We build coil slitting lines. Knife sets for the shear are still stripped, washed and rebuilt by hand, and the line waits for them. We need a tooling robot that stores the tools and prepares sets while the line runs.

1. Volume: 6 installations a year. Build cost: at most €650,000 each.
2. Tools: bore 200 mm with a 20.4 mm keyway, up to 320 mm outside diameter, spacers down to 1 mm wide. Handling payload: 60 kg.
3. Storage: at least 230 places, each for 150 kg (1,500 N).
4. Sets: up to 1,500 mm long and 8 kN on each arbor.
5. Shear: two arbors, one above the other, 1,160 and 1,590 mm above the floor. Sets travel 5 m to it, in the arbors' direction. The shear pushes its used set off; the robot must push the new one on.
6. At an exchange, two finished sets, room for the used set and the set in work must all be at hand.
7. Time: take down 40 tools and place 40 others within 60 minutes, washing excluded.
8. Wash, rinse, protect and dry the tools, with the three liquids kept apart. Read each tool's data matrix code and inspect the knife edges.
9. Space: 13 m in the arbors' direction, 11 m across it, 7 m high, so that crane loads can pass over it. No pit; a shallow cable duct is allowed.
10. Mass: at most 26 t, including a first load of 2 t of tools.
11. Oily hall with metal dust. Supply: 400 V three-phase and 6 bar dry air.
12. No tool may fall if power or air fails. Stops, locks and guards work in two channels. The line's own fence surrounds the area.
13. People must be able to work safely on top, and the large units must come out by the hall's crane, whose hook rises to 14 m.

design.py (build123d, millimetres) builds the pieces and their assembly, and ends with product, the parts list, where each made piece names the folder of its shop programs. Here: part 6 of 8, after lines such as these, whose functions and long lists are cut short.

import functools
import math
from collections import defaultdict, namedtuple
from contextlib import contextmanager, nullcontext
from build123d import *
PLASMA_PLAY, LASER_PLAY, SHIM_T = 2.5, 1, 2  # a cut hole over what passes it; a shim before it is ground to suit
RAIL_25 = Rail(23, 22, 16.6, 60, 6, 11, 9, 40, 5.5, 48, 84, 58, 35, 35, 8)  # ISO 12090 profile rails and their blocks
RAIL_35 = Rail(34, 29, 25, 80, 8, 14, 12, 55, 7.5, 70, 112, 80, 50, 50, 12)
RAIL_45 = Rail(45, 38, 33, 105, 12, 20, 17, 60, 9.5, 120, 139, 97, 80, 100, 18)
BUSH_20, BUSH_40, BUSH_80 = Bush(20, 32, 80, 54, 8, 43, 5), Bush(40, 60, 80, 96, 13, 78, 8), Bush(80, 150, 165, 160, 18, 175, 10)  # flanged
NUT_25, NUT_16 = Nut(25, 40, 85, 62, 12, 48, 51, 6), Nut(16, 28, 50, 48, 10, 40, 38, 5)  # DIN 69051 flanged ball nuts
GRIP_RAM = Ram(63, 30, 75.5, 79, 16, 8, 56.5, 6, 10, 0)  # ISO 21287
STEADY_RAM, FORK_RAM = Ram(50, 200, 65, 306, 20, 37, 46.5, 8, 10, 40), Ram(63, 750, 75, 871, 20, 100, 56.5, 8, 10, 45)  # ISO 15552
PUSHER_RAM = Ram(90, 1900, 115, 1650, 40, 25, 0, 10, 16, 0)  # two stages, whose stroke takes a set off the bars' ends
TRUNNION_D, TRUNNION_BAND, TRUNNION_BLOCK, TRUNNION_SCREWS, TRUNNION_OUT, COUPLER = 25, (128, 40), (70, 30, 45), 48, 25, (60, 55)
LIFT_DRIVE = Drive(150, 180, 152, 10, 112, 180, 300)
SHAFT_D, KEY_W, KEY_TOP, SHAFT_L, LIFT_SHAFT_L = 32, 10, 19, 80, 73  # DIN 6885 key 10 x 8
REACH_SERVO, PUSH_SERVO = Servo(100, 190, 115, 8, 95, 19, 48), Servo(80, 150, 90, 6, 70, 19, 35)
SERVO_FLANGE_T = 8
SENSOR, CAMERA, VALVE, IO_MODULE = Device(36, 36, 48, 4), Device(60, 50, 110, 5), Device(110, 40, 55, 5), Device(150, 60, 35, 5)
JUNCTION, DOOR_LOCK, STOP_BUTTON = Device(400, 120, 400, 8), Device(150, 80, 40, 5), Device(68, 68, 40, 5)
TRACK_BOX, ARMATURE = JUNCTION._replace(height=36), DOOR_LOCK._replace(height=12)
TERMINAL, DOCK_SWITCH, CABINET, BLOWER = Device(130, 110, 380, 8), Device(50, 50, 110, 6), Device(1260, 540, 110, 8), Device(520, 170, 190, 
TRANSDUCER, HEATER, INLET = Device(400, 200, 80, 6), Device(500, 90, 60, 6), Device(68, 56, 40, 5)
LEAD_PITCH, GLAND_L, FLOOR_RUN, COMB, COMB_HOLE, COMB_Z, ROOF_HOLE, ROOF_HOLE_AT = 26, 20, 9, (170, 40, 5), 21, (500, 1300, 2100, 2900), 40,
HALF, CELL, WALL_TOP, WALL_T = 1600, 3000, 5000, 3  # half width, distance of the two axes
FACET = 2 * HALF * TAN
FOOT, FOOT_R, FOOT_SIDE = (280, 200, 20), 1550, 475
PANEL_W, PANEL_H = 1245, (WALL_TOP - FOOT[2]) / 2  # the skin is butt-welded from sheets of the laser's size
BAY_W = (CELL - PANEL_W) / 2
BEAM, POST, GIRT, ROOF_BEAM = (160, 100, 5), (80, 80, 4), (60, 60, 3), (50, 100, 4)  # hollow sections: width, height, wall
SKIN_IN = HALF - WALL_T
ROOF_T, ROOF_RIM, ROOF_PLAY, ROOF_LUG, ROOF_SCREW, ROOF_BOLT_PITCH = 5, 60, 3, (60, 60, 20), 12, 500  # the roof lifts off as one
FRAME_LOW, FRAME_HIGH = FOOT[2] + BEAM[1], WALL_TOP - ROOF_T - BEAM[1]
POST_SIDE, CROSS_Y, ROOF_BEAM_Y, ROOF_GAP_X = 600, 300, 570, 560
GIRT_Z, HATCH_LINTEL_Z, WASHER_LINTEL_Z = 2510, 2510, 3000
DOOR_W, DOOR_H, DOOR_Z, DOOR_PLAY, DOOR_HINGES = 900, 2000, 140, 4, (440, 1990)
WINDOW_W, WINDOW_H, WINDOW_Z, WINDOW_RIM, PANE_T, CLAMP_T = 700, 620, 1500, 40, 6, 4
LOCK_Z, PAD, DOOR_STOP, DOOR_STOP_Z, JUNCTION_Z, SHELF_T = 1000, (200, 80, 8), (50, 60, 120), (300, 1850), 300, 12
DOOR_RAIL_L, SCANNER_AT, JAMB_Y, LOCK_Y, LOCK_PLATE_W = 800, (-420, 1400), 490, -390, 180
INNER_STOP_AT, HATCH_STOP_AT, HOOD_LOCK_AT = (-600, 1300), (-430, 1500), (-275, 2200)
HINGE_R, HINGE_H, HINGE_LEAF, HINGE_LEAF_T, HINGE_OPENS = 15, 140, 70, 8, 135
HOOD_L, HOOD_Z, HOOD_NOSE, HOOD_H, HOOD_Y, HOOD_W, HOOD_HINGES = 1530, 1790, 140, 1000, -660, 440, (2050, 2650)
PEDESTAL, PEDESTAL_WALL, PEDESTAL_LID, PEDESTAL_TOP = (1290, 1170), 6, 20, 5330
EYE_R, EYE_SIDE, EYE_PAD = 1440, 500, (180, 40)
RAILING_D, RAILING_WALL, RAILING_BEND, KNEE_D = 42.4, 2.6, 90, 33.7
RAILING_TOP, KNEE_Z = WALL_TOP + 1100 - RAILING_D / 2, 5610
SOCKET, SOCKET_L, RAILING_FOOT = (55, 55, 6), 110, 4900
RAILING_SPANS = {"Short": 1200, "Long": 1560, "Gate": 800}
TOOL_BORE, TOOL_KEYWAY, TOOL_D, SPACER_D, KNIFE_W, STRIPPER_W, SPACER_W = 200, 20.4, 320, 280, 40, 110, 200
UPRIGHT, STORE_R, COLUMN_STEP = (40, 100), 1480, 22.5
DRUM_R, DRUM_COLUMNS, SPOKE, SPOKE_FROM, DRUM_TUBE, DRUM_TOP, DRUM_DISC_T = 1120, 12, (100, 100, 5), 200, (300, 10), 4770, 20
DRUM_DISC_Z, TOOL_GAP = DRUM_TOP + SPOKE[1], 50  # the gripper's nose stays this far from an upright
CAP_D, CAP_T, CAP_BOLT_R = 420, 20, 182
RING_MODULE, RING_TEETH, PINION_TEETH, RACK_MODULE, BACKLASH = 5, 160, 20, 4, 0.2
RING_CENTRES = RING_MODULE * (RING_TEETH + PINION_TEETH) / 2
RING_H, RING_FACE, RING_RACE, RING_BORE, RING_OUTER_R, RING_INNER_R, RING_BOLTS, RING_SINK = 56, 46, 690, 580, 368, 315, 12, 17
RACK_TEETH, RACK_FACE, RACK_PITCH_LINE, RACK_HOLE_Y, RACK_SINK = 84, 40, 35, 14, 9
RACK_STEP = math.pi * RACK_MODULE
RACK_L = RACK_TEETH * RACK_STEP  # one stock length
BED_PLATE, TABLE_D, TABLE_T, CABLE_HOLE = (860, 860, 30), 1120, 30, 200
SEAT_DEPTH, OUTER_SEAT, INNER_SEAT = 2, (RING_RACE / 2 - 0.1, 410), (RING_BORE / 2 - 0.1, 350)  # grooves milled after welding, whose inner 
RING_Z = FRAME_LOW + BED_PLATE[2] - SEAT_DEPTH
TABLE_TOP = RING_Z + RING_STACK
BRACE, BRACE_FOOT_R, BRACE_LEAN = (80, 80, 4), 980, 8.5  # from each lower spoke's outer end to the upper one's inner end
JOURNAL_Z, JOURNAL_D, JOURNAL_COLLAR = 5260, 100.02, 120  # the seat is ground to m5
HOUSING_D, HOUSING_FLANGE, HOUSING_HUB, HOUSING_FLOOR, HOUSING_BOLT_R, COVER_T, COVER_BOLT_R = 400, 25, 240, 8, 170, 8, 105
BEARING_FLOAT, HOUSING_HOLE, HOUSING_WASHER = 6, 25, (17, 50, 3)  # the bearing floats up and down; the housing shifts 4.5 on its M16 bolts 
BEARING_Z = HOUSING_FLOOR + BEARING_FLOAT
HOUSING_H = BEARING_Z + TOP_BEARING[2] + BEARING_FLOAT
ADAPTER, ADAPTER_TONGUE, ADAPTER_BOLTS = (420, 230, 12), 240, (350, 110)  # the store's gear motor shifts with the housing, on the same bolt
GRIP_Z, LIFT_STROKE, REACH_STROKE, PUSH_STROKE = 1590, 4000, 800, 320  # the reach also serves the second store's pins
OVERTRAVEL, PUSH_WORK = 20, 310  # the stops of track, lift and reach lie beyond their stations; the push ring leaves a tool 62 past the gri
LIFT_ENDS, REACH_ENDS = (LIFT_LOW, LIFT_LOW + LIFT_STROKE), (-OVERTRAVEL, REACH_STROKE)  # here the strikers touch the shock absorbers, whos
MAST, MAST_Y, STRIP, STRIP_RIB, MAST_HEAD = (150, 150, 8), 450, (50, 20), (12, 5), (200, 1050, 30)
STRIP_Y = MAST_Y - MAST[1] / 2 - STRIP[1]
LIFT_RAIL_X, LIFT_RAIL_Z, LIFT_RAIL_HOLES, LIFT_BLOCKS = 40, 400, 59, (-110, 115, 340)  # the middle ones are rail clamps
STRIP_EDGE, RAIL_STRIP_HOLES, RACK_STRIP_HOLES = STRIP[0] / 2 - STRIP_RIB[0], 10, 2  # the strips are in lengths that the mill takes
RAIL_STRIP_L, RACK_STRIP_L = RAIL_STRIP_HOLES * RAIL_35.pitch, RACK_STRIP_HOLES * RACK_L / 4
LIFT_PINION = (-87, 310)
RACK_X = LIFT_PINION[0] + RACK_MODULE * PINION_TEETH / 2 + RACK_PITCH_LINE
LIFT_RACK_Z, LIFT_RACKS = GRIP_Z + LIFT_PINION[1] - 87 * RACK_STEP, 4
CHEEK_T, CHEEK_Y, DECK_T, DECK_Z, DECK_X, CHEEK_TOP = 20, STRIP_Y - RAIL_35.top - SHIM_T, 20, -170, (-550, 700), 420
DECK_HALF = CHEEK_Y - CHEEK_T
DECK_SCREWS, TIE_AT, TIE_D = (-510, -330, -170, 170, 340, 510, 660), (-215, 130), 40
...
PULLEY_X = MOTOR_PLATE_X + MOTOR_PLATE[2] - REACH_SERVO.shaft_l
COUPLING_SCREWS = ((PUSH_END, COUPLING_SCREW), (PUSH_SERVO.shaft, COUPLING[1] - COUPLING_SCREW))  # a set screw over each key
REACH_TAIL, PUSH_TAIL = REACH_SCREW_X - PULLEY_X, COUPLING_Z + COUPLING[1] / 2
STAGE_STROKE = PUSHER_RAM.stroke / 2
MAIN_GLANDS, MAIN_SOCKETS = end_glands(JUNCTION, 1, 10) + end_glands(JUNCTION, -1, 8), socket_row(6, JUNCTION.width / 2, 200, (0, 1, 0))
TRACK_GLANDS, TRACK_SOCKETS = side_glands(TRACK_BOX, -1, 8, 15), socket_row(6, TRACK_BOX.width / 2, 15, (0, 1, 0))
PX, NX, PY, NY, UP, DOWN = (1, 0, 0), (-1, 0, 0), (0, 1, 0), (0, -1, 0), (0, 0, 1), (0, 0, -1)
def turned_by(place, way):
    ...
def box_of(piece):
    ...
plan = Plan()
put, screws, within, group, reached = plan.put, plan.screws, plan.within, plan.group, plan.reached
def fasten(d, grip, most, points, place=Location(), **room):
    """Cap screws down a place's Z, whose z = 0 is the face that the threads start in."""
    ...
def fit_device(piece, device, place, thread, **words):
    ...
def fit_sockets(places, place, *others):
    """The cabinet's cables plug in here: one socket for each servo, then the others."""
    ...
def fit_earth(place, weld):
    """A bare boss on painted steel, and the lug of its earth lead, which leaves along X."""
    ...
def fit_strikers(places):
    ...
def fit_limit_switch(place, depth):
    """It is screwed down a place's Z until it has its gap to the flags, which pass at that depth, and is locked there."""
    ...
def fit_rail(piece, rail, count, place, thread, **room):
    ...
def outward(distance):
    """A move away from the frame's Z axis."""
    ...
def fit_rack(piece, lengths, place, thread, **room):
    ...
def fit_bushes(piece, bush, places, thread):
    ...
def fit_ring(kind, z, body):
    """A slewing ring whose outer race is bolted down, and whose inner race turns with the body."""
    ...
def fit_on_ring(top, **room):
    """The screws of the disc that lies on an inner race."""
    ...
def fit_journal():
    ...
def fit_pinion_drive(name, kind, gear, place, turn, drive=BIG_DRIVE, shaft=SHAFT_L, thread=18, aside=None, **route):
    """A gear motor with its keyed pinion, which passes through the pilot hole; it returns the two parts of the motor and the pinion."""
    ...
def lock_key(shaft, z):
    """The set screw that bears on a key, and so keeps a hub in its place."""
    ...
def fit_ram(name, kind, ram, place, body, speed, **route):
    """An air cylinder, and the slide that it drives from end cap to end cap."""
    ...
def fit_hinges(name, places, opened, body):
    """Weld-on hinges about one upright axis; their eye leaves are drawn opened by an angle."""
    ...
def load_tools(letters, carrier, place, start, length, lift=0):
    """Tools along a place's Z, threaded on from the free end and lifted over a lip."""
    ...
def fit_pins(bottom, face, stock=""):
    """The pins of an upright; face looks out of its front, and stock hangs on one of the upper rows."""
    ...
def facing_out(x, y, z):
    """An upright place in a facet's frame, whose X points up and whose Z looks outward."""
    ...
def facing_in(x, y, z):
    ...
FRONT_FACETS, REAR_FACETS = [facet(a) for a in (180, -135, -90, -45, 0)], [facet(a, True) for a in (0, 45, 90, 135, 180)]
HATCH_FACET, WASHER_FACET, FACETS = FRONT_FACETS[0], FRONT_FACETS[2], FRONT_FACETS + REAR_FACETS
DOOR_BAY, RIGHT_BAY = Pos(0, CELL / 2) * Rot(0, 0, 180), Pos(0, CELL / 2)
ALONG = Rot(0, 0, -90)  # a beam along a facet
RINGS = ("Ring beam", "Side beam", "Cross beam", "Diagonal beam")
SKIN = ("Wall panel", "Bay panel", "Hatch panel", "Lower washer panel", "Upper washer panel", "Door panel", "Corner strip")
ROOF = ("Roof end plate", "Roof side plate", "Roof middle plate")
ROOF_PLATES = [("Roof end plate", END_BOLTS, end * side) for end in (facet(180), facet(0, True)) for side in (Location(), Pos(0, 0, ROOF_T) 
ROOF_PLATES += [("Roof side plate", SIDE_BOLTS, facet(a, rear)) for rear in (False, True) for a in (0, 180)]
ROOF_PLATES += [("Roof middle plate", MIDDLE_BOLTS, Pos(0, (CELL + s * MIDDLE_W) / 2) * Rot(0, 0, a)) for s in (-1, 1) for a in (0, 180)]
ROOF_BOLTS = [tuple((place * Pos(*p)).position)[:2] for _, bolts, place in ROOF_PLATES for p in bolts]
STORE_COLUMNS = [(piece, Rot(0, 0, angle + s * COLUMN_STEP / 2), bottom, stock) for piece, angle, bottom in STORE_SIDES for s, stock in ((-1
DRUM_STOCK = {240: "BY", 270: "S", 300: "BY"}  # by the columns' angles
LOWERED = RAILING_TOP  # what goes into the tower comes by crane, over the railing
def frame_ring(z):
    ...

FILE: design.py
def build_drum():
    with within(Pos(0, CELL)):
        fit_ring("Plain", RING_Z, "store")
        plan.joint("store", "hinge", "frame", "store")
        columns = [Rot(0, 0, k * 360 / DRUM_COLUMNS) for k in range(DRUM_COLUMNS)]
        spokes = lambda z: [c * Pos((DRUM_R + SPOKE_FROM) / 2, 0, z + SPOKE[1] / 2) for c in columns]
        with within(body="store"):
            with group("drum", travel=LOWERED):
                put("Drum foot", Pos(0, 0, TABLE_TOP - TABLE_T))
                put("Drum tube", Pos(0, 0, TABLE_TOP), weld=["Drum foot"])
                put("Drum spoke", *spokes(TABLE_TOP), weld=["Drum foot"])
                put("Drum brace", *[c * xz(BRACE_FOOT_R, 0, TABLE_TOP + SPOKE[1]) * Rot(0, 0, 90 + BRACE_LEAN) for c in columns], weld=["Drum spoke"])
                put("Drum upright", *[c * Pos(DRUM_R - UPRIGHT[0] / 2, 0, TABLE_TOP + SPOKE[1]) for c in columns], weld=["Drum spoke"])
                put("Drum spoke", *spokes(DRUM_TOP), weld=["Drum upright", "Drum brace"])
                put("Drum top", Pos(0, 0, DRUM_DISC_Z), weld=["Drum spoke", "Drum tube"])
                put("Drum neck", Pos(0, 0, DRUM_DISC_Z + DRUM_DISC_T), weld=["Drum top"])
                put("Drum cap", Pos(0, 0, JOURNAL_Z - CAP_T), weld=["Drum neck"])
                fit_journal()
                wheel, = put("Drum wheel", Pos(0, 0, JOURNAL_Z))
                screws(12, 45, on(circle_of(CAP_BOLT_R, 8), CAP_T, Pos(0, 0, JOURNAL_Z) * FLIP), aside=outward(1100))
            fit_on_ring(TABLE_TOP, out=100, aside=outward(1000))
            for k, column in enumerate(columns):
                stock = DRUM_STOCK.get(k * 360 // DRUM_COLUMNS, "")
                with within(column), reached((0, TOOL_D + 10 if stock else 250, 0), (-400, 0, 0), (0, 0, LOWERED)):
                    fit_pins(TABLE_TOP + SPOKE[1], yz(DRUM_R, 0, 0), stock)
    return wheel


def build_frame(end_beams):
    put("Wall post", *[f * Pos(SKIN_IN - POST[0] / 2, s * POST_SIDE, FRAME_LOW) for f in FRONT_FACETS[::2] + REAR_FACETS[::2] for s in (-1, 1)], weld=["Side beam", *end_beams])
    for piece, f, z in [("Girt", f, GIRT_Z) for f in FRONT_FACETS[4:] + REAR_FACETS[::2]] + [("Long girt", bay, GIRT_Z) for bay in (DOOR_BAY, RIGHT_BAY)]:
        put(piece, f * Pos(SKIN_IN - GIRT[0] / 2, 0, z) * ALONG, own=PY, weld=["Wall post"])
    put("Door jamb", *[DOOR_BAY * Pos(SKIN_IN - GIRT[0] / 2, s * JAMB_Y, FRAME_LOW) for s in (-1, 1)], own=PX, weld=["Side beam", "Long girt"])
    put("Lock plate", DOOR_BAY * facing_out(SKIN_IN - GIRT[0] - PAD[2], LOCK_PLATE_Y, LOCK_Z), own=DOWN, weld=["Door jamb"])
    for f, z in ((HATCH_FACET, HATCH_LINTEL_Z), (WASHER_FACET, WASHER_LINTEL_Z)):
        put("Lintel", f * Pos(SKIN_IN - BEAM[0] / 2, 0, z) * ALONG, own=PY, travel=200, weld=["Wall post"])
    for piece, column, bottom, _ in STORE_COLUMNS:
        put(piece, column * Pos(STORE_R + UPRIGHT[0] / 2, 0, bottom), weld=(*RINGS, "Lintel"))
    frame_ring(FRAME_HIGH + BEAM[1] / 2)
    put("Roof lug", *on(ROOF_BOLTS, WALL_TOP - ROOF_T - ROOF_LUG[2]), weld=RINGS)
    for piece, seats in (("Facet rim", FRONT_FACETS[1:4] + REAR_FACETS[1:4]), ("Side rim", (DOOR_BAY, RIGHT_BAY))):
        put(piece, *[f * xz(SKIN_IN - ROOF_RIM / 2, box_of(piece).size.Z / 2, WALL_TOP - ROOF_T / 2) for f in seats], weld=RINGS)


def build_roof(wheel):
    z, pedestals = WALL_TOP - ROOF_T, ((0, "Mast pedestal lid", "mast", "Journal-1"), (CELL, "Store pedestal lid", "store", "Journal-2"))
    eyes = [(s * EYE_R, c + t * EYE_SIDE) for c in (0, CELL) for s in (-1, 1) for t in (-1, 1)] + [(0, -EYE_R), (0, CELL + EYE_R)]
    with group("roof", travel=RAILING_TOP - FRAME_HIGH + 100):
        put("Roof beam", *[Pos(0, c + s * ROOF_BEAM_Y, z - ROOF_BEAM[1] / 2) for c in (0, CELL) for s in (-1, 1)])
        for piece, _, place in ROOF_PLATES:
            put(piece, Pos(0, 0, z) * place, weld=("Roof beam", *ROOF))
        for c, lid, _, _ in pedestals:
            put("Pedestal wall", *[Pos(0, c) * Rot(0, 0, a) * wall_at(-PEDESTAL[0] / 2, -PEDESTAL[1] / 2, WALL_TOP) for a in (0, 180)], travel=500, weld=["Roof side plate", "Pedestal wall"])
            put(lid, Pos(0, c, PEDESTAL_TOP - PEDESTAL_LID), weld=["Pedestal wall"])
        put("Eye pad", *on(eyes, WALL_TOP), weld=ROOF)
        put("Eye bolt", *on(eyes, WALL_TOP + EYE_PAD[1]), travel=50)
    fasten(ROOF_SCREW, ROOF_T, ROOF_LUG[2], ROOF_BOLTS, Pos(0, 0, z))
    for c, _, body, journal in pedestals:
        with within(Pos(0, c, PEDESTAL_TOP)):
            put("Bearing housing", Location())
            _, inner = plan.unit(("Top bearing outer", Pos(0, 0, BEARING_Z), None), ("Top bearing inner", Pos(0, 0, BEARING_Z), body))
            plan.joins.append([inner, journal, "press"])
            put("Housing washer", *on(HOUSING_BOLTS, HOUSING_FLANGE))
            screws(16, 50, on(HOUSING_BOLTS, HOUSING_FLANGE + HOUSING_WASHER[2]), "ISO4017")
            put("Bearing cover", Pos(0, 0, HOUSING_H))
            fasten(8, COVER_T, 14, circle_of(COVER_BOLT_R, 4, 45), Pos(0, 0, HOUSING_H))
    seat = Pos(0, CELL - RING_CENTRES, PEDESTAL_TOP)
    put("Drive adapter", seat)
    put("Housing washer", *on(corners(*ADAPTER_BOLTS), ADAPTER[2], seat))
    screws(16, 50, on(corners(*ADAPTER_BOLTS), ADAPTER[2] + HOUSING_WASHER[2], seat), "ISO4017")
    grommet, = put("Roof grommet", Pos(0, CELL, PEDESTAL_TOP) * Pos(*ROOF_HOLE_AT))
    plan.joins.append([grommet, "Store pedestal lid-1", "press"])
    motor, pinion = fit_pinion_drive("store", "Slow", "Ring pinion", seat * Pos(0, 0, ADAPTER[2]) * Rot(0, 0, 180), 180 / PINION_TEETH, thread=ADAPTER[2])
    plan.couple("store pinion", "store", -RING_TEETH / PINION_TEETH, pinion, wheel)
    plan.drive("store", motor, 2600, 5200, 30)


WALL_DEVICES = [("Safety scanner", DOOR_LOCK, f * facing_in(SKIN_IN, *SCANNER_AT)) for f in (HATCH_FACET, WASHER_FACET)]
WALL_DEVICES += [("Emergency stop", STOP_BUTTON, place) for place in (DOOR_BAY * facing_in(SKIN_IN, *INNER_STOP_AT), REAR_FACETS[3] * yz(HALF, 0, LOCK_Z), HATCH_FACET * facing_out(HALF, *HATCH_STOP_AT))]
WALL_DEVICES += [("Guard lock", DOOR_LOCK, facing_in(-HALF, *HOOD_LOCK_AT))]
JUNCTION_SHELF = RIGHT_BAY * Pos(HALF + JUNCTION.width / 2 + 5, 0, JUNCTION_Z) * ALONG


def build_skin():
    weld = (*SKIN, "Facet rim", "Side rim", "Wall post", "Girt", "Long girt", "Lintel", "Door jamb")
    for row, z in enumerate((FOOT[2], FOOT[2] + PANEL_H)):
        for f in FACETS:
            piece = ("Lower washer panel", "Upper washer panel")[row] if f is WASHER_FACET else "Hatch panel" if f is HATCH_FACET and not row else "Wall panel"
            put(piece, f * yz(SKIN_IN, 0, z), own=UP, travel=200, weld=(*weld, "Foot plate"))
        put("Bay panel", *[bay * yz(SKIN_IN, s * BAY_W / 2, z) for bay in (RIGHT_BAY, DOOR_BAY)[:row + 1] for s in (-1, 1)], own=UP, weld=weld)
        if not row:
            put("Door panel", DOOR_BAY * yz(SKIN_IN, -BAY_W / 2, z), own=UP, weld=weld)
            put("Door panel", DOOR_BAY * at((HALF, BAY_W / 2, z), NY, NX), own=DOWN, weld=weld)
        put("Corner strip", *[f * wall_at(HALF, FACET / 2, z, 90) for f in FRONT_FACETS[:4] + REAR_FACETS[:4]], own=(0.38, 0, -0.92), weld=SKIN)
    put("Door stop", *[DOOR_BAY * Pos(SKIN_IN - DOOR_STOP[1] / 2, (GIRT[1] + DOOR_STOP[0]) / 2 - JAMB_Y, h) * ALONG for h in DOOR_STOP_Z], own=NX, weld=["Door jamb"])
    put("Switch pad", *[place for *_, place in WALL_DEVICES], own=UP, travel=40, weld=SKIN)
    put("Junction plate", JUNCTION_SHELF, way=PX, weld=SKIN)
    fit_earth(RIGHT_BAY * at((HALF, JUNCTION.length, JUNCTION_Z + SHELF_T + MAIN_GLANDS[-1].position.Z), NY, PX), SKIN)


def equip_tower():
    """The shell is welded and painted before these go in."""
    for piece, device, place in WALL_DEVICES:
        with reached(turned_by(place, (0, 0, 300)), (0, 0, LOWERED)):
            fit_device(piece, device, place * Pos(0, 0, PAD[2]), PAD[2] - 1)
    fit_device("Guard lock", DOOR_LOCK, DOOR_BAY * facing_out(SKIN_IN - GIRT[0], LOCK_Y, LOCK_Z), PAD[2], own=UP, travel=100)
    box = JUNCTION_SHELF * Pos(0, 0, SHELF_T)
    fit_device("Connector box", JUNCTION, box, SHELF_T - 1)
    fit_device("Supply inlet", INLET, box * Pos(0, 0, JUNCTION.height), 8)
    fit_sockets(MAIN_SOCKETS, box, "Signal socket")
    for _, column, bottom, stock in STORE_COLUMNS:
        with within(column), reached((-200, 0, 0), (0, 0, LOWERED)):
            fit_pins(bottom, at((STORE_R, 0, 0), NY, NX), stock)

def build_guards():
    """Each shuts with its armature flat on the pole face of a guard lock."""
    window_seat, armature = at((SKIN_IN, 0, WINDOW_Z), NY, NX), facing_in(SKIN_IN, LOCK_Y, LOCK_Z)
    with within(DOOR_BAY):
        with within(body="door"), group("door", PX):
            leaf, = put("Door leaf", yz(SKIN_IN, 0, WINDOW_Z))
            put("Window frame", window_seat, own=UP, weld=["Door leaf"])
            put("Door rail", *[Pos(SKIN_IN - GIRT[0] / 2, 0, z) * ALONG for z in DOOR_HINGES], way=NX, weld=["Door leaf"])
            put("Door handle", at((HALF, 70 - DOOR_W / 2, LOCK_Z), UP, PX), own=UP, weld=["Door leaf"])
            put("Switch pad", armature, own=UP, travel=40, weld=["Door leaf"])
            put("Window pane", window_seat * Pos(0, 0, PAD[2]), own=UP)
            put("Window clamp", window_seat * Pos(0, 0, PAD[2] + PANE_T), own=UP)
            fasten(6, PANE_T + CLAMP_T, PAD[2] - 1, PANE_HOLES, window_seat * Pos(0, 0, PAD[2]))
            fit_device("Lock armature", ARMATURE, armature * Pos(0, 0, PAD[2]), PAD[2] - 1)
        fit_hinges("door", [Pos(HALF + HINGE_R, DOOR_W / 2, z) * ALONG for z in DOOR_HINGES], 0, "door")
        plan.joins += [[f"Hinge eye leaf-{k}", leaf, "weld"] for k in (1, 2)]
        plan.stop("door", 0, leaf, "Door stop-1")
    rail_x = -HALF - PAD[2] - DOOR_LOCK.height - ARMATURE.height
    with within(body="hood"), group("hood", NX):
        near, far = put("Hood side", *[xz(-HALF, y, HOOD_Z) for y in (HOOD_Y + WALL_T, HOOD_Y + HOOD_W)])
        put("Hood top", at((-HALF - HOOD_L, HOOD_Y + HOOD_W - WALL_T, HOOD_Z + HOOD_NOSE), DOWN, PX), weld=["Hood side"])
        put("Hood rail", facing_out(rail_x - PAD[2], HOOD_MIDDLE, HOOD_LOCK_AT[1]), way=PX, weld=["Hood side"])
        fit_device("Lock armature", ARMATURE, facing_out(rail_x, *HOOD_LOCK_AT), PAD[2], own=UP, travel=80)
    hinge_y = HOOD_Y - HINGE_R
    fit_hinges("hood", [Pos(-(HALF + HINGE_R) * math.sqrt(2) - hinge_y, hinge_y, z) * Rot(0, 0, 135) for z in HOOD_HINGES], 45, "hood")
    plan.joins += [[f"Hinge eye leaf-{k}", near, "weld"] for k in (3, 4)]
    plan.stop("hood", 0, far, "Hatch panel-1")


def build_railing():
    gate = REAR_FACETS[0] * Pos(0, (RAILING_SPANS["Short"] - RAILING_SPANS["Gate"]) / 2)  # the gap beside it is the way onto the roof
    for kind, f in [("Short", f) for f in FRONT_FACETS + REAR_FACETS[1:]] + [("Long", DOOR_BAY), ("Long", RIGHT_BAY), ("Gate", gate)]:
        span = RAILING_SPANS[kind]
        with within(f * Pos(HALF + SOCKET[0] / 2, 0) * ALONG):
            put("Railing socket", *[Pos(s * span / 2, 0, WALL_TOP - SOCKET_L) for s in (-1, 0, 1)], way=PY, weld=SKIN)
            with within(Pos(0, SOCKET[2] + (RAILING_D - SOCKET[0]) / 2)):  # the tubes bear on the sockets' inner sides
                put("Railing post", Pos(0, 0, RAILING_FOOT), weld=["Railing socket"])
                put(f"{kind} knee rail", *[Rot(0, 0, a) * yz(0, 0, KNEE_Z) for a in (0, 180)], travel=600, weld=["Railing post"])
                put(f"{kind} hoop", Pos(0, 0, RAILING_FOOT), travel=800, weld=["Railing socket", f"{kind} knee rail"])


# ================================================================ assembly: handler
def build_handler():
    ring = fit_ring("Geared", RING_Z, "mast")
    plan.joint("slew", "hinge", "frame", "mast", span=(-185, 185))  # it turns fast only with the slide drawn back
    with within(body="mast"):
        with group("handler", travel=LOWERED):
            mast = build_mast()
            with within(Pos(0, 0, GRIP_Z), "carriage"):
                build_carriage(*mast)
        fit_on_ring(TABLE_TOP, out=100, aside=outward(600))
        motor, pinion = fit_pinion_drive("slew", "Fast", "Ring pinion", Pos(-RING_CENTRES, 0, TABLE_TOP) * Rot(0, 0, 90), 180 / PINION_TEETH,
                                         path=[(0, 0, 100), (-350, 0, 0), (0, 0, LOWERED)])
    plan.couple("slew pinion", "slew", RING_TEETH / PINION_TEETH, pinion, ring)
    plan.drive("slew", motor, 860, 2500, 90)


def build_mast():
    head_z = JOURNAL_Z - MAST_HEAD[2]
    put("Turntable", Pos(0, 0, TABLE_TOP - TABLE_T))
    put("Mast column", *[Pos(0, s * MAST_Y, TABLE_TOP) for s in (-1, 1)], weld=["Turntable"])
    put("Low buffer post", *on(LOW_ABSORBERS, TABLE_TOP), weld=["Turntable"])
    strip_x, strip_y = LIFT_RAIL_X - RAIL_35.width / 2 + STRIP_EDGE, STRIP_Y + STRIP[1] / 2
    for s in (-1, 1):
        for k in range(math.ceil(LIFT_RAIL_HOLES / RAIL_STRIP_HOLES)):
            put("Rail strip", at((strip_x, s * strip_y, LIFT_RAIL_Z + (k + 0.5) * RAIL_STRIP_L), NX, (0, 0, -s)), way=(0, -s, 0), weld=["Mast column"])
    for k in range(4 * LIFT_RACKS // RACK_STRIP_HOLES):
        put("Rack seat strip", Pos(RACK_X - STRIP_EDGE, strip_y, LIFT_RACK_Z + (k + 0.5) * RACK_STRIP_L), way=NY, weld=["Mast column"])
    seats = [Pos(-MAST[0] / 2, -MAST_Y, z) * Rot(0, 0, 90) for z in COMB_Z]
    combs = put("Cable comb", *seats, way=NX, weld=["Mast column"])
    put("Mast head", Pos(0, 0, head_z), weld=["Mast column"])
    fit_journal()
    for s in (-1, 1):
        with reached((600, 0, 0)):
            fit_rail("Lift rail", RAIL_35, LIFT_RAIL_HOLES, at((LIFT_RAIL_X, s * STRIP_Y, LIFT_RAIL_Z), UP, (0, -s, 0)), STRIP[1] - 2, out=20)
    rack = fit_rack("Lift rack", LIFT_RACKS, at((RACK_X, STRIP_Y, LIFT_RACK_Z), UP, NY), 10, out=40)
    for comb, seat in zip(combs, seats):
        plan.joins += [[sleeve, comb, "press"] for sleeve in put("Comb grommet", *on(COMB_HOLES, COMB[2], seat), travel=20)]
    fit_strikers([Pos(0, -MAST_Y, TABLE_TOP) * flag for flag in LIFT_FLAGS])
    flanges = on(LOW_ABSORBERS, TABLE_TOP + LOW_POST_L) + on(HIGH_ABSORBERS, head_z, turn=FLIP)
    absorbers = put("Lift shock absorber", *flanges, own=UP, travel=60)
    for flange in flanges:
        fasten(8, ABSORBER_FLANGE[2], 16, corners(*ABSORBER_HOLES), flange)
    return rack, absorbers


def build_carriage(rack, lift_absorbers):
    span = [end - GRIP_Z for end in LIFT_ENDS]
    plan.joint("lift", "slide", "mast", "carriage", span=span)
    for piece, z in zip(("Lift block", "Rail clamp", "Lift block"), LIFT_BLOCKS[::-1]):  # they run on from the rails' lower ends
        put(piece, *[at((LIFT_RAIL_X, s * STRIP_Y, z), UP, (0, -s, 0)) for s in (-1, 1)], path=[(0, 0, LIFT_RAIL_Z - GRIP_Z - z - 95), (-300, 0, 0)])
    facing = lambda points, y, s: [at((x, y, z), PX, (0, s, 0)) for x, z in points]
    deck = Pos(0, 0, DECK_Z)
    with group("carriage", PX, 700):
        put("Carriage deck", deck * Pos(0, 0, -DECK_T))
        put("Drive cheek", xz(0, CHEEK_Y, 0), way=PY)
        put("Plain cheek", xz(0, -DECK_HALF, 0), way=NY)
        for s in (-1, 1):
            screws(8, 35, facing(CHEEK_HOLES, s * CHEEK_Y, s))
            fit_rail("Reach rail", RAIL_25, REACH_RAIL_HOLES, Pos(REACH_RAIL_X, s * REACH_RAIL_Y, DECK_Z), DECK_T - 2)
        fit_strikers(on(REACH_FLAGS, DECK_Z))
        reach_absorbers = []
        for x, angle in zip(STOP_X, (0, 180)):
            with group("reach stop"), within(Pos(x, 0, DECK_Z) * Rot(0, 0, angle)):
                put("Stop block", Location())
                reach_absorbers += put("Reach shock absorber", ABSORBER_SEAT, way=PX)
        fasten(8, DECK_T, 16, STOP_BOLTS, deck * FLIP)
    for s in (-1, 1):
        put("Block shim", *facing([(LIFT_RAIL_X, z) for z in LIFT_BLOCKS], s * CHEEK_Y, s), way=PX, travel=700)
        screws(8, 30, facing(LIFT_BLOCK_HOLES, s * DECK_HALF, -s))
    seat = at((-LOOP_X[1] - LOOP_ARM[1] / 2, -CHEEK_Y, LOOP_ARM_Z), NY, DOWN)
    arm, = put("Loop arm", seat, way=NY)
    screws(8, 20, facing(LOOP_ARM_BOLTS, -CHEEK_Y - COMB[2], -1))
    plan.joins += [[sleeve, arm, "press"] for sleeve in put("Comb grommet", *on(LOOP_ARM_HOLES, 0, seat, FLIP), travel=20)]
    fit_limit_switch(*facing([LIFT_SWITCH_AT], -DECK_HALF, 1), MAST_Y - MAST[1] / 2 - STRIKER[2] - DECK_HALF)
    motor, pinion = fit_pinion_drive("lift", "Lift", "Rack pinion", xz(LIFT_PINION[0], DECK_HALF, LIFT_PINION[1]), 0, LIFT_DRIVE, LIFT_SHAFT_L,
                                     aside=outward(110), path=[(0, -80, 0), (0, 0, 300)])
    plan.couple("lift pinion", "lift", -360 / (PINION_TEETH * RACK_STEP), pinion, rack)
    plan.drive("lift", motor, 4200, 12000, 1500)
    strikers = fit_strikers([seat for pair in zip(striker_seats(-LAND_Y), striker_seats(LAND_Y)) for seat in pair])
    for k, pair in enumerate(zip(strikers, lift_absorbers)):
        plan.stop("lift", span[k // 2], *pair)

    plan.joint("reach", "slide", "carriage", "slide", axis=PX, span=REACH_ENDS, after={"travel": TRAVEL})  # a docked bar ends it sooner
    for x in REACH_BLOCKS[::-1]:
        put("Guide block", *[Pos(x, s * REACH_RAIL_Y, DECK_Z) for s in (-1, 1)], way=NX, travel=x - REACH_RAIL_X + 100, body="slide")
    with within(body="slide"):
        with group("reach slide", path=[(0, 0, 45), (1200, 0, 0)]):
            striker = build_slide()
        fasten(6, SLIDE_T, RAIL_25.deep - 1, REACH_BLOCK_HOLES, Pos(0, 0, SLIDE_Z), out=230)
    for end, absorber in zip(REACH_ENDS, reach_absorbers):
        plan.stop("reach", end, striker, absorber)
    put("Carriage tie", xz(TIE_AT[0], DECK_HALF, TIE_AT[1]), way=NX)
    for s in (-1, 1):
        screws(12, 45, facing([TIE_AT], s * CHEEK_Y, s))

    rear = lambda x, z=REACH_SCREW_Z: at((x, REACH_SCREW_Y, z), NY, NX)
    spindle, nut = plan.unit(("Reach screw", yz(REACH_SCREW_X, REACH_SCREW_Y, REACH_SCREW_Z), "reach screw"), ("Reach nut", rear(NUT_PLATE_X), "slide"), way=NX, travel=1200)
    with within(body="slide"):
        fasten(NUT_25.bolt, NUT_25.thick, 13, nut_holes(NUT_25), rear(NUT_PLATE_X))
    for x, way in zip(SUPPORT_X, (NX, PX)):
        put("Screw support", Pos(x, REACH_SCREW_Y, DECK_Z), way=way)
    fasten(8, SUPPORT[2], DECK_T - 2, SUPPORT_BOLTS, deck)
    put("Reach lock nut", rear(REACH_SCREW_X - SUPPORT[0]), way=NX, travel=REACH_TAIL, body="reach screw")
    put("Belt shim", Pos(MOTOR_PLATE_X + MOTOR_PLATE[2] / 2, REACH_SCREW_Y, DECK_Z), way=NX)
    with group("reach motor", NX, 300):
        put("Motor plate", yz(MOTOR_PLATE_X, REACH_SCREW_Y, DECK_Z + SHIM_T))
        seat = yz(MOTOR_PLATE_X + MOTOR_PLATE[2], REACH_SCREW_Y, REACH_SCREW_Z + BELT_CENTRES)
        motor = plan.unit(("Reach motor", seat, None), ("Reach motor shaft", seat, "reach motor"), way=PX, travel=60)
        fasten(REACH_SERVO.screw, SERVO_FLANGE_T, MOTOR_PLATE[2], circle_of(REACH_SERVO.circle / 2, 4, 45), seat)
    fasten(6, DECK_T + SHIM_T, 12, [(x, -y) for x, y in MOTOR_PLATE_BOLTS], deck * Pos(0, 0, SHIM_T) * FLIP)
    pulleys = []
    put("Reach key", yz(PULLEY_X, REACH_SCREW_Y, REACH_SCREW_Z) * Rot(0, 0, 90), own=PY, travel=10, body="reach screw")
    for body, piece, shaft, z, turn in (("reach screw", "Screw pulley", REACH_END, REACH_SCREW_Z, 90), ("reach motor", "Pulley", REACH_SERVO.shaft, REACH_SCREW_Z + BELT_CENTRES, 0)):
        with within(yz(PULLEY_X, REACH_SCREW_Y, z) * Rot(0, 0, turn), body):
            pulleys += put(piece, Location(), way=DOWN, travel=50)
            lock_key(shaft, PULLEY_L - PULLEY_HUB_L / 2)
            plan.joint(body, "hinge", "carriage", body)
    belt, = put("Belt", yz(PULLEY_X + (PULLEY_L - PULLEY_HUB_L - BELT_W) / 2, REACH_SCREW_Y, REACH_SCREW_Z), in_place="wound")  # an endless belt, slipped on with the shim out
    plan.couple("reach screw", "reach", -360 / REACH_LEAD, spindle, nut, unit=True)
    plan.couple("reach motor", "reach screw", None, *pulleys[::-1], belt=belt)
    plan.drive("reach", motor, 2700, 5400, 500, False)


def build_slide():
    base = Pos(0, 0, SLIDE_TOP)
    put("Slide base", Pos(0, 0, SLIDE_Z))
    put("Slide web", *[xz(0, s * WEB_Y + WEB_T / 2, 0) for s in (-1, 1)])
    fasten(6, SLIDE_T, 11, WEB_BOLTS, base * FLIP)
    striker, = put("Stop block", at((STRIKER_X, 0, SLIDE_Z), PY, DOWN), way=DOWN)
    fasten(8, SLIDE_T, 16, SLIDE_STOP_BOLTS, Pos(0, 0, SLIDE_Z))
    fit_limit_switch(base * Pos(*REACH_SWITCH_AT), SLIDE_TOP - DECK_Z - STRIKER[2])
    plan.joins += [[dowel, "Slide base-1", "press"] for dowel in put("Dowel", *on(NUT_PLATE_PINS, SLIDE_Z), travel=40)]
    put("Nut plate", Location())
    fasten(8, NUT_PLATE_T, SLIDE_T, NUT_PLATE_BOLTS, base)
    fit_device("Valve block", VALVE, base * Pos(*VALVE_AT), SLIDE_T - 2)
    fit_device("Input module", IO_MODULE, base * Pos(*IO_AT), SLIDE_T - 2)
    put("Bulkhead", yz(BULKHEAD_X, 0, 0), travel=220)
    for s in (-1, 1):
        screws(6, 25, [at((BULKHEAD_X + BULKHEAD_T / 2, s * (WEB_Y + WEB_T / 2), z), PX, (0, s, 0)) for z in BULKHEAD_SCREWS])
    rear = at((BULKHEAD_X, 0, 0), NY, NX)
    put("Push lantern", rear)
    fasten(5, BULKHEAD_T, 12, corners(LANTERN_HOLES), yz(BULKHEAD_X, 0, 0))
    put("Crosshead", yz(CROSSHEAD_X, 0, 0), way=PY, travel=300, body="push ring")
    front = yz(CROSSHEAD_X + CROSSHEAD[2], 0, 0)
    spindle, nut = plan.unit(("Push screw", yz(BULKHEAD_X, 0, 0), "push screw"), ("Push nut", front, "push ring"), way=PX, travel=500)
    with within(body="push ring"):
        fasten(NUT_16.bolt, NUT_16.thick, CROSSHEAD[2], nut_holes(NUT_16), front)
    with within(rear):
        with within(body="push screw"):
            put("Push lock nut", Pos(0, 0, LANTERN_BEARING), travel=80)
            put("Push key", Pos(0, 0, PUSH_TAIL) * Rot(0, 180, 0), way=PY, travel=50)
            put("Coupling", Pos(0, 0, COUPLING_Z), travel=70)
        motor = plan.unit(("Push motor", Pos(0, 0, LANTERN_L), None), ("Push motor shaft", Pos(0, 0, LANTERN_L), "push screw"), travel=40)
        screws(PUSH_SERVO.screw, 22, on(circle_of(PUSH_SERVO.circle / 2, 4, 45), LANTERN_L + SERVO_FLANGE_T))
        with within(body="push screw"):
            for shaft, z in COUPLING_SCREWS:
                lock_key(shaft, COUPLING_Z + z)
    with group("gripper", PX, 200):
        bush = build_gripper()
    fasten(6, BACK_T, 11, BACK_BOLTS, yz(BACK_X, 0, 0))
    with within(body="push ring"):
        rear_collars = put("End collar", *on(ROD_AT, 0, front), way=UP, travel=100)
        rods = put("Push rod", *on(ROD_AT, 0, front), way=PX, travel=480)
        fasten(8, CROSSHEAD[2], 16, ROD_AT, front * FLIP)
        collars = put("End collar", *on(ROD_AT, 0, yz(SLIDE_X[1], 0, 0)), way=PX, travel=30)
        plan.joins += [[collar, rod, "press"] for collar, rod in zip(collars + rear_collars, 2 * rods)]
        put("Push ring", yz(PUSH_RING_X, 0, 0), way=PX, travel=320)
        screws(8, 25, on(ROD_AT, PUSH_RING_T, yz(PUSH_RING_X, 0, 0)), "ISO10642")
    plan.joint("push", "slide", "slide", "push ring", axis=PX, span=(0, PUSH_STROKE))
    plan.joint("push screw", "hinge", "slide", "push screw", axis=PX)
    plan.stop("push", 0, collars[0], "Back plate-1")
    plan.stop("push", PUSH_STROKE, rear_collars[0], bush)
    plan.couple("push screw", "push", -360 / PUSH_LEAD, spindle, nut, unit=True)
    plan.drive("push", motor, 2700, 5400, 250, False)
    return striker


def build_gripper():
    back, front = yz(BACK_X, 0, 0), yz(SLIDE_X[1], 0, 0)
    put("Back plate", back)
    put("Mandrel", front, way=PX)
    screws(8, 35, on(MANDREL_HOLES, 0, back, FLIP))
    bush, _ = fit_bushes("Push bush", BUSH_20, on(ROD_AT, 0, back, FLIP), BACK_T)
    fit_device("Distance sensor", SENSOR, back * Pos(*SENSOR_AT) * Rot(0, 180, 0), BACK_T)
    fit_device("Code reader", SENSOR, front * Pos(*READER_AT), BACK_T)
    with within(yz(HEAD_X, 0, 0)):
        with group("finger head"):
            put("Finger head", Location())
            fit_ram("grip", "Grip", GRIP_RAM, Pos(0, 0, -HEAD_L) * Rot(0, 0, 180), "wedge", 85, way=DOWN)
            fasten(GRIP_RAM.screw, GRIP_RAM.length, 11, corners(GRIP_RAM.holes), Pos(0, 0, -HEAD_L) * FLIP)
            with within(Pos(0, 0, GRIP_RAM.out - HEAD_L), "wedge"):
                wedge, = put("Wedge", Location(), travel=70)
                fasten(GRIP_RAM.rod_screw, WEDGE_L, 16, [(0, 0)])
            for k, angle in enumerate(FINGER_ANGLES, 1):
                with within(Rot(0, 0, angle)):
                    body = f"finger {k}"
                    finger, = put("Finger", xz(0, FINGER_W / 2, 0), travel=60, body=body)
                    spring, = put("Finger spring", yz(HEEL_R, 0, -SPRING_DEPTH), way=PX, travel=80)
                    screws(12, 12, [yz(HEEL_R + SPRING_L + 12, 0, -SPRING_DEPTH)], "ISO4026")
                    plan.joint(body, "slide", "slide", body, axis=PX, span=(0, FINGER_TRAVEL))
                    plan.followers.append({"joint": body, "between": [finger, wedge], "toward": -1})
                    plan.springs.append({"copy": spring, "from": ["slide", plan.point(HEEL_R + SPRING_L, 0, -SPRING_DEPTH)], "to": [body, plan.point(HEEL_R, 0, -SPRING_DEPTH)]})
        screws(6, 70, on(MANDREL_HOLES), "ISO10642")
        put("Gripper nose", Location())
        screws(6, 35, on(NOSE_HOLES, NOSE_T), "ISO10642")
    return bush

# ================================================================ assembly: turnstile
def build_track():
    lying = lambda x, y, z: at((x, y, z), PX, PY)
    across = lambda half, y, z: at((-half, y, z), PY, PX)
    ends, span = (TRACK_FROM - TRACK_END[0] / 2, TRACK_FROM + 2 * TRACK_L + TRACK_END[0] / 2), (-OVERTRAVEL, TRAVEL + OVERTRAVEL)
    runs = [(s * TRACK_X, TRACK_FROM + k * TRACK_L) for s in (-1, 1) for k in range(2)]
    plan.mounted += put("Track bed", *[lying(x, y, TRACK_BED[1] / 2) for x, y in runs], weld=["Track bed"])
    pans = ("Track pan", "Duct pan", "Track pan")
    for k, pan in enumerate(pans):
        put(pan, Pos(0, TRACK_FROM + (2 * k + 1) * TRACK_L / 3), weld=["Track bed", *pans])
    for piece, places, base in (("Track tie", TIE_Y, ["Track bed"]), ("Rack chair", CHAIR_Y, ["Track bed", *pans])):
        put(piece, *[across(TRACK_GAP / 2, y, TRACK_PAN_T + TRACK_TIE[1] / 2) for y in places], weld=base)
    put("Track rack strip", lying(TRACK_RACK_X + RACK_HOLE_Y, TRACK_RACK_Y, TRACK_BED[1] + RACK_STRIP[1] / 2), weld=["Track tie", "Rack chair"])
    put("Track cover", *[Pos(x, y - TRACK_COVER[1] / 2, TRACK_BED[1] + TRACK_COVER[2]) * FLIP for x, y in TRACK_COVERS], weld=["Track tie"])
    put("Junction plate", Pos(*TRACK_BOX_AT, TRACK_PAN_T), weld=pans)
    fit_earth(Pos(*TRACK_EARTH_AT, TRACK_PAN_T), pans)
    box = Pos(*TRACK_BOX_AT, TRACK_PAN_T + SHELF_T)
    fit_device("Track connector", TRACK_BOX, box, SHELF_T - 1)
    fit_sockets(TRACK_SOCKETS, box, "Signal socket", "Air coupling")
    for x, y in runs:
        fit_rail("Track rail", RAIL_45, TRACK_HOLES, at((x, y, TRACK_BED[1]), PY, UP), TRACK_BED[1] - 2)
    rack = fit_rack("Track rack", TRACK_RACKS, at((TRACK_RACK_X, TRACK_RACK_Y + TRACK_RACKS * RACK_L, TRACK_BED[1] + RACK_STRIP[1]), NY, UP), RACK_STRIP[1])
    for y in TROLLEY_BLOCKS[::-1]:
        put("Track block", *[at((s * TRACK_X, y, TRACK_BED[1]), PY, UP) for s in (-1, 1)], way=NY, travel=y - TRACK_FROM + 100, body="trolley")
    put("Track end", *[across(box_of("Track end").size.Z / 2, y, TRACK_END[1] / 2) for y in ends], weld=["Track bed"])
    faces = [Pos(s * TRACK_STOP_X, y) * Rot(0, 0, a) for y, a in ((span[0] - TROLLEY_HALF - BUFFER[1], 180), (span[1] + TROLLEY_BACK + BUFFER[1], 0)) for s in (-1, 1)]
    put("Track stop", *[face * Pos(0, TRACK_STOP[1] / 2) for face in faces], weld=["Track end"])
    stops = put("End buffer", *[face * xz(0, 0, TROLLEY_Z + TAIL_T / 2) for face in faces], own=UP, travel=45)[::2]
    plan.joint("travel", "slide", "frame", "trolley", axis=PY, span=span)
    with within(body="trolley"):
        with group("trolley"):
            plates = put("Trolley plate", Pos(0, 0, TROLLEY_Z)) + put("Trolley tail", Pos(0, 0, TROLLEY_Z), way=PY, weld=["Trolley plate"])
        fasten(12, TROLLEY_T - TROLLEY_SINK[1], RAIL_45.deep - 1, TROLLEY_BOLTS, Pos(0, 0, TROLLEY_Z))
        motor, pinion = fit_pinion_drive("travel", "Fast", "Rack pinion", Pos(*TRAVEL_PINION, TROLLEY_Z + TAIL_T), 0)
        fit_device("Index switch", DOCK_SWITCH, Pos(*polar(INDEX_R, INDEX_ANGLE), TROLLEY_TOP) * Rot(0, 0, INDEX_ANGLE - 90), 12)
    for end, piece, stop in zip(span, plates, stops):
        plan.stop("travel", end, piece, stop)
    plan.couple("travel pinion", "travel", 360 / (PINION_TEETH * RACK_STEP), pinion, rack)
    plan.drive("travel", motor, 2700, 8000, 500)


TOOL_SETS = {90: ("YKBK" * 5, "BKYK" * 5), 180: ("yKS" * 5, "yKS" * 5), 270: ("SKBK", "SBSSyK")}  # on the lower and upper bars
SET_FROM = {90: 560, 180: 540, 270: 1150}


def build_turnstile():
    with within(body="trolley"):
        ring = fit_ring("Geared", TROLLEY_TOP - SEAT_DEPTH, "turnstile")
    plan.joint("turn", "hinge", "trolley", "turnstile", span=(-180, 180), after={"travel": TRAVEL})
    quarters, shells = [Rot(0, 0, a) for a in range(0, 360, 90)], ["Barrel shell", "Notched barrel shell"]
    with within(body="turnstile"):
        with group("barrel"):
            put("Turnstile disc", Pos(0, 0, DISC_TOP - TABLE_T))
            for angle in range(45, 360, 90):
                put(shells[angle in (TURN_DRIVE_ANGLE, HAND_HOLE_ANGLE)], Rot(0, 0, angle) * wall_at(BARREL_HALF, 0, DISC_TOP, 90), own=DOWN, weld=["Turnstile disc", *shells])
            put("Barrel rib", *[q * xz(BARREL_HALF, BARREL_RIB[1] / 2, DISC_TOP) for q in quarters], own=PX, weld=["Turnstile disc", *shells])
            put("Hub deck", Pos(0, 0, BARREL_TOP), weld=shells)
            put("Arm block", *[q * at((BLOCK_BACK, -ARM_OFFSET, HUB_Z), NY, NX) for q in quarters], weld=["Hub deck"])
            put("Hub wall", *[q * xz(BLOCK_BACK, -HUB_HALF, HUB_Z) for q in quarters], travel=800, weld=["Hub deck", "Arm block"])
            for level in range(3):
                put("Hub rib", *[q * Pos(0, 0, HUB_Z + level * (RIB_T + STAY_H)) for q in quarters], own=NY, travel=350, weld=["Hub wall", "Arm block"])
            put("Hub stay", *[q * yz(STAY_X, -HUB_HALF - HUB_WALL, HUB_Z + RIB_T + level * (RIB_T + STAY_H)) for q in quarters for level in range(2)], own=NX, travel=350, weld=["Hub wall", "Hub rib"])
            put("Hub lid", Pos(0, 0, HUB_TOP - HUB_LID_T), weld=["Hub wall"])
        with reached((0, 0, HUB_TOP)):
            fit_on_ring(DISC_TOP, out=30, aside=outward(-RING_INNER_R))
        with reached((*polar(500, TURN_DRIVE_ANGLE), 0)):
            motor, pinion = fit_pinion_drive("turn", "Slow", "Ring pinion", Rot(0, 0, TURN_DRIVE_ANGLE) * Pos(RING_CENTRES, 0, DISC_TOP) * Rot(0, 0, 180), 180 / PINION_TEETH)
        for angle, quarter in zip(range(0, 360, 90), quarters):
            for level, z in enumerate(BAR_Z):
                with within(quarter * at((BAR_SEAT - ARM_ROOT, -ARM_OFFSET, z), NY, NX)):
                    with group("bar", path=[(0, 0, 2 * BAR_SEAT), (0, 400, 0)]):
                        bar, = put("Tool bar", Location())
                        put("Bar collar", Pos(0, 0, BAR_SEAT) * Rot(0, 0, -90), way=DOWN, travel=BAR_SEAT + BAR_COLLAR[1] + 10)
                        screws(10, 12, [xz(0, -BAR_D / 2 - 12, BAR_SEAT + BAR_COLLAR[1] / 2)], "ISO4026")
                        key = at((0, BAR_D / 2, BAR_KEY_FROM + BAR_KEY[2] / 2), PX, PY)
                        put("Bar key", key, way=PY, travel=30)
                        screws(6, 16, on([(0, BAR_KEY[2] / 2 - u) for u in BAR_KEY_SCREWS], BAR_KEY[1], key), "ISO10642")
                        put("Bar nose", Pos(0, 0, BAR_L))
                        screws(6, 25, on(circle_of(BAR_BOLT_R, 2), BAR_L + BAR_NOSE_RIM), "ISO10642")
                        if angle in TOOL_SETS:
                            load_tools(TOOL_SETS[angle][level], bar, Pos(0, (BAR_D - TOOL_BORE) / 2), SET_FROM[angle], BAR_L + BAR_NOSE_L)
                    with reached((400, 0, 0)):
                        screws(12, 90, on(BAR_HOLES, BAR_SEAT - BLOCK_T, turn=FLIP))
        put("Hub plug", Pos(*PLUG_AT, HUB_TOP))
        screws(6, 16, on(circle_of(46, 2), WALL_T, Pos(*PLUG_AT, HUB_TOP)))
    plan.couple("turn pinion", "turn", RING_TEETH / PINION_TEETH, pinion, ring)
    plan.drive("turn", motor, 2600, 5200, 30)


def build_pusher():
    """It slews on the hub, and so serves any arm: the one at the hatch, or the one that points along the track at the shear."""
    with within(Pos(0, 0, HUB_TOP), "turnstile"):
        slew_drive = plan.unit(("Slew drive case", Location(), "tray"), ("Slew drive ring", Location(), None))
        fasten(16, SLEW_H - SLEW_GAP - RING_SINK, HUB_LID_T, SLEW_RING_BOLTS, out=40)
    plan.joint("pusher slew", "hinge", "turnstile", "tray", span=(-180, 180), after={"travel": TRAVEL})
    plan.drive("pusher slew", slew_drive[::-1], 350, 1000, 30)
    with within(body="tray"):
        with group("tray"):
            put("Tray floor", Pos(0, 0, TRAY_Z))
            put("Front guide plate", yz(GUIDE_X[1], ARM_OFFSET, 0), weld=["Tray floor"])
            put("Rear guide plate", yz(GUIDE_X[0], ARM_OFFSET, 0), weld=["Tray floor"])
            put("Tray wall", xz(GUIDE_X[0], ARM_OFFSET - GUIDE_W / 2, TRAY_TOP), way=NY, weld=["Tray floor", "Front guide plate", "Rear guide plate"])
            put("Tray rim", wall_at(*TRAY_RIM[0], TRAY_TOP, -90), weld=["Tray floor", "Tray wall"])
        fasten(16, TRAY_T, 25, SLEW_CASE_BOLTS, Pos(0, 0, TRAY_Z))
        fit_device("Terminal box", TERMINAL, Pos(*TERMINAL_AT, TRAY_TOP) * Rot(0, 0, 90), TRAY_T - 4)
    with within(Pos(0, ARM_OFFSET), "tray"):
        fit_bushes("Pusher bush", BUSH_80, on(PUSHER_RODS, 0, yz(GUIDE_X[0] + GUIDE_T, 0, 0)) + on(PUSHER_RODS, 0, yz(GUIDE_X[1], 0, 0), FLIP), GUIDE_T)
        face = yz(PUSHER_FACE_X, 0, PUSHER_RAM_Z) * Rot(0, 0, -90)
        case, stage, ram = plan.unit(("Pusher case", face, None), ("Pusher stage", face, "pusher stage"), ("Pusher ram", face, "saddle"), path=[(-40, 0, 0), (0, 0, 300)])
        for name, body, stroke, pair in (("pusher", "saddle", PUSHER_RAM.stroke, (stage, ram)), ("pusher stage", "pusher stage", STAGE_STROKE, (case, stage))):
            plan.joint(name, "slide", "tray", body, tuple(face.position), PX, (0, stroke))
            for end in (0, stroke):
                plan.stop(name, end, *pair)
        plan.couple("pusher stage", "pusher", STAGE_STROKE / PUSHER_RAM.stroke, stage, ram, unit=True)
        plan.drive("pusher", (case, ram), 4000, 6000, 300, False)
        for s in (-1, 1):
            seat = facing_in(GUIDE_X[0], s * TRUNNION_Y, PUSHER_RAM_Z)
            put("Trunnion block", seat, way=(0, s, 0), travel=40)
            fasten(PUSHER_RAM.screw, TRUNNION_BLOCK[2], GUIDE_T, TRUNNION_HOLES, seat)
    with within(Pos(0, ARM_OFFSET), "saddle"):
        back, front = yz(SADDLE_X, 0, 0), SADDLE_X + SADDLE_DEPTH
        put("Pusher rod", *on(PUSHER_RODS, -PUSHER_ROD_L, back), way=NX, travel=PUSHER_ROD_L)
        put("Rod coupler", yz(SADDLE_X - COUPLER[1], 0, PUSHER_RAM_Z), way=PX, travel=60)
        with group("saddle", PX):
            put("Saddle back", back)
            put("Saddle side", *[xz(SADDLE_X + SADDLE_T, y, 0) for y in (SADDLE_W / 2, 12 - SADDLE_W / 2)], way=PX, weld=["Saddle back"])
            put("Saddle front", yz(front - SADDLE_FRONT_T, 0, 0), way=PX, weld=["Saddle side"])
            put("Saddle top", Pos(0, 0, SADDLE_Z[1]), weld=["Saddle back", "Saddle side", "Saddle front"])
        fasten(16, SADDLE_T, 20, about(PUSHER_RODS, ROD_BOLTS), back, out=200)
        fasten(PUSHER_RAM.rod_screw, SADDLE_T, 20, [(0, PUSHER_RAM_Z)], back, out=200)
        face = Pos(FORK_RAM_X, 0, SADDLE_Z[1] + SADDLE_T) * FLIP
        fit_ram("fork", "Fork", FORK_RAM, face, "fork", 400)
        fasten(FORK_RAM.screw, SADDLE_T, 16, corners(FORK_RAM.holes), face)
        with within(body="fork"), group("fork", PX, 250):
            put("Prong", *[Pos(PRONG_X + PRONG[0] / 2, s * FORK_Y, PRONG_Z[0]) for s in (-1, 1)])
            put("Fork web", yz(PRONG_X + PRONG[0] - FORK_WEB_T, 0, FORK_LUG_TOP - 60), way=PX, weld=["Prong"])
            put("Fork lug", Pos(0, 0, FORK_LUG_TOP - FORK_LUG_T), way=NX, weld=["Prong", "Fork web"])
            for s in (-1, 1):
                fit_rail("Short rail", RAIL_25, SHORT_RAIL_HOLES, at((PRONG_X, s * FORK_Y, PRONG_Z[1]), DOWN, NX), 13)
            for z in FORK_BLOCKS[::-1]:
                put("Guide block", *[at((PRONG_X, s * FORK_Y, z), UP, NX) for s in (-1, 1)], way=DOWN, travel=z - PRONG_Z[0], body="saddle")
        screws(6, 22, on(FORK_BLOCK_HOLES, 0, yz(front - SADDLE_FRONT_T, 0, 0), FLIP), out=200)
        with within(body="fork"):
            fasten(FORK_RAM.rod_screw, FORK_LUG_T, 16, [(0, 0)], face * Pos(0, 0, FORK_RAM.out))


def build_steady():
    inner = STEADY_Y + STEADY_T
    toward = lambda x, y, z: at((x, y, z), NX, PY)
    put("Steady foot", yz(STEADY_X[1], STEADY_Y - 40, STEADY_Z[0]), way=NX, weld=SKIN)
    put("Steady frame", xz(0, inner, 0), way=NY, weld=["Steady foot"])
    put("Steady gusset", yz(STEADY_X[0] - STEADY_T, 0, 0), way=NX, weld=["Steady frame"])
    put("Steady guide", xz(0, STEADY_GUIDE_Y, 0), way=PY, weld=["Steady foot", "Steady gusset"])
    fit_bushes("Steady bush", BUSH_40, [toward(x, y, z) for y in (inner, STEADY_GUIDE_Y) for x, z in STEADY_RODS], STEADY_T)
    fit_ram("steady", "Steady", STEADY_RAM, toward(STEADY_RAM_AT[0], inner + STEADY_RAM.length, STEADY_RAM_AT[1]), "steady", 300, way=PY, travel=40)
    fasten(STEADY_RAM.screw, STEADY_T, 16, about([STEADY_RAM_AT], corners(STEADY_RAM.holes)), xz(0, inner, 0))
    with within(body="steady"):
        put("Steady rod", *[toward(x, STEADY_PLATE_Y - STEADY_ROD_L, z) for x, z in STEADY_RODS], way=NY, travel=STEADY_ROD_L)
        with group("jaws", PY):
            put("Steady plate", xz(0, STEADY_PLATE_Y + STEADY_T, 0))
            put("Steady jaw", *[yz(JAW_X, STEADY_PLATE_Y + STEADY_T, z) for z in BAR_Z], way=PY, weld=["Steady plate"])
        screws(12, 45, [toward(x, STEADY_PLATE_Y + STEADY_T, z) for x, z in STEADY_RODS])
        screws(STEADY_RAM.rod_screw, 35, [toward(STEADY_RAM_AT[0], STEADY_PLATE_Y + STEADY_T, STEADY_RAM_AT[1])])
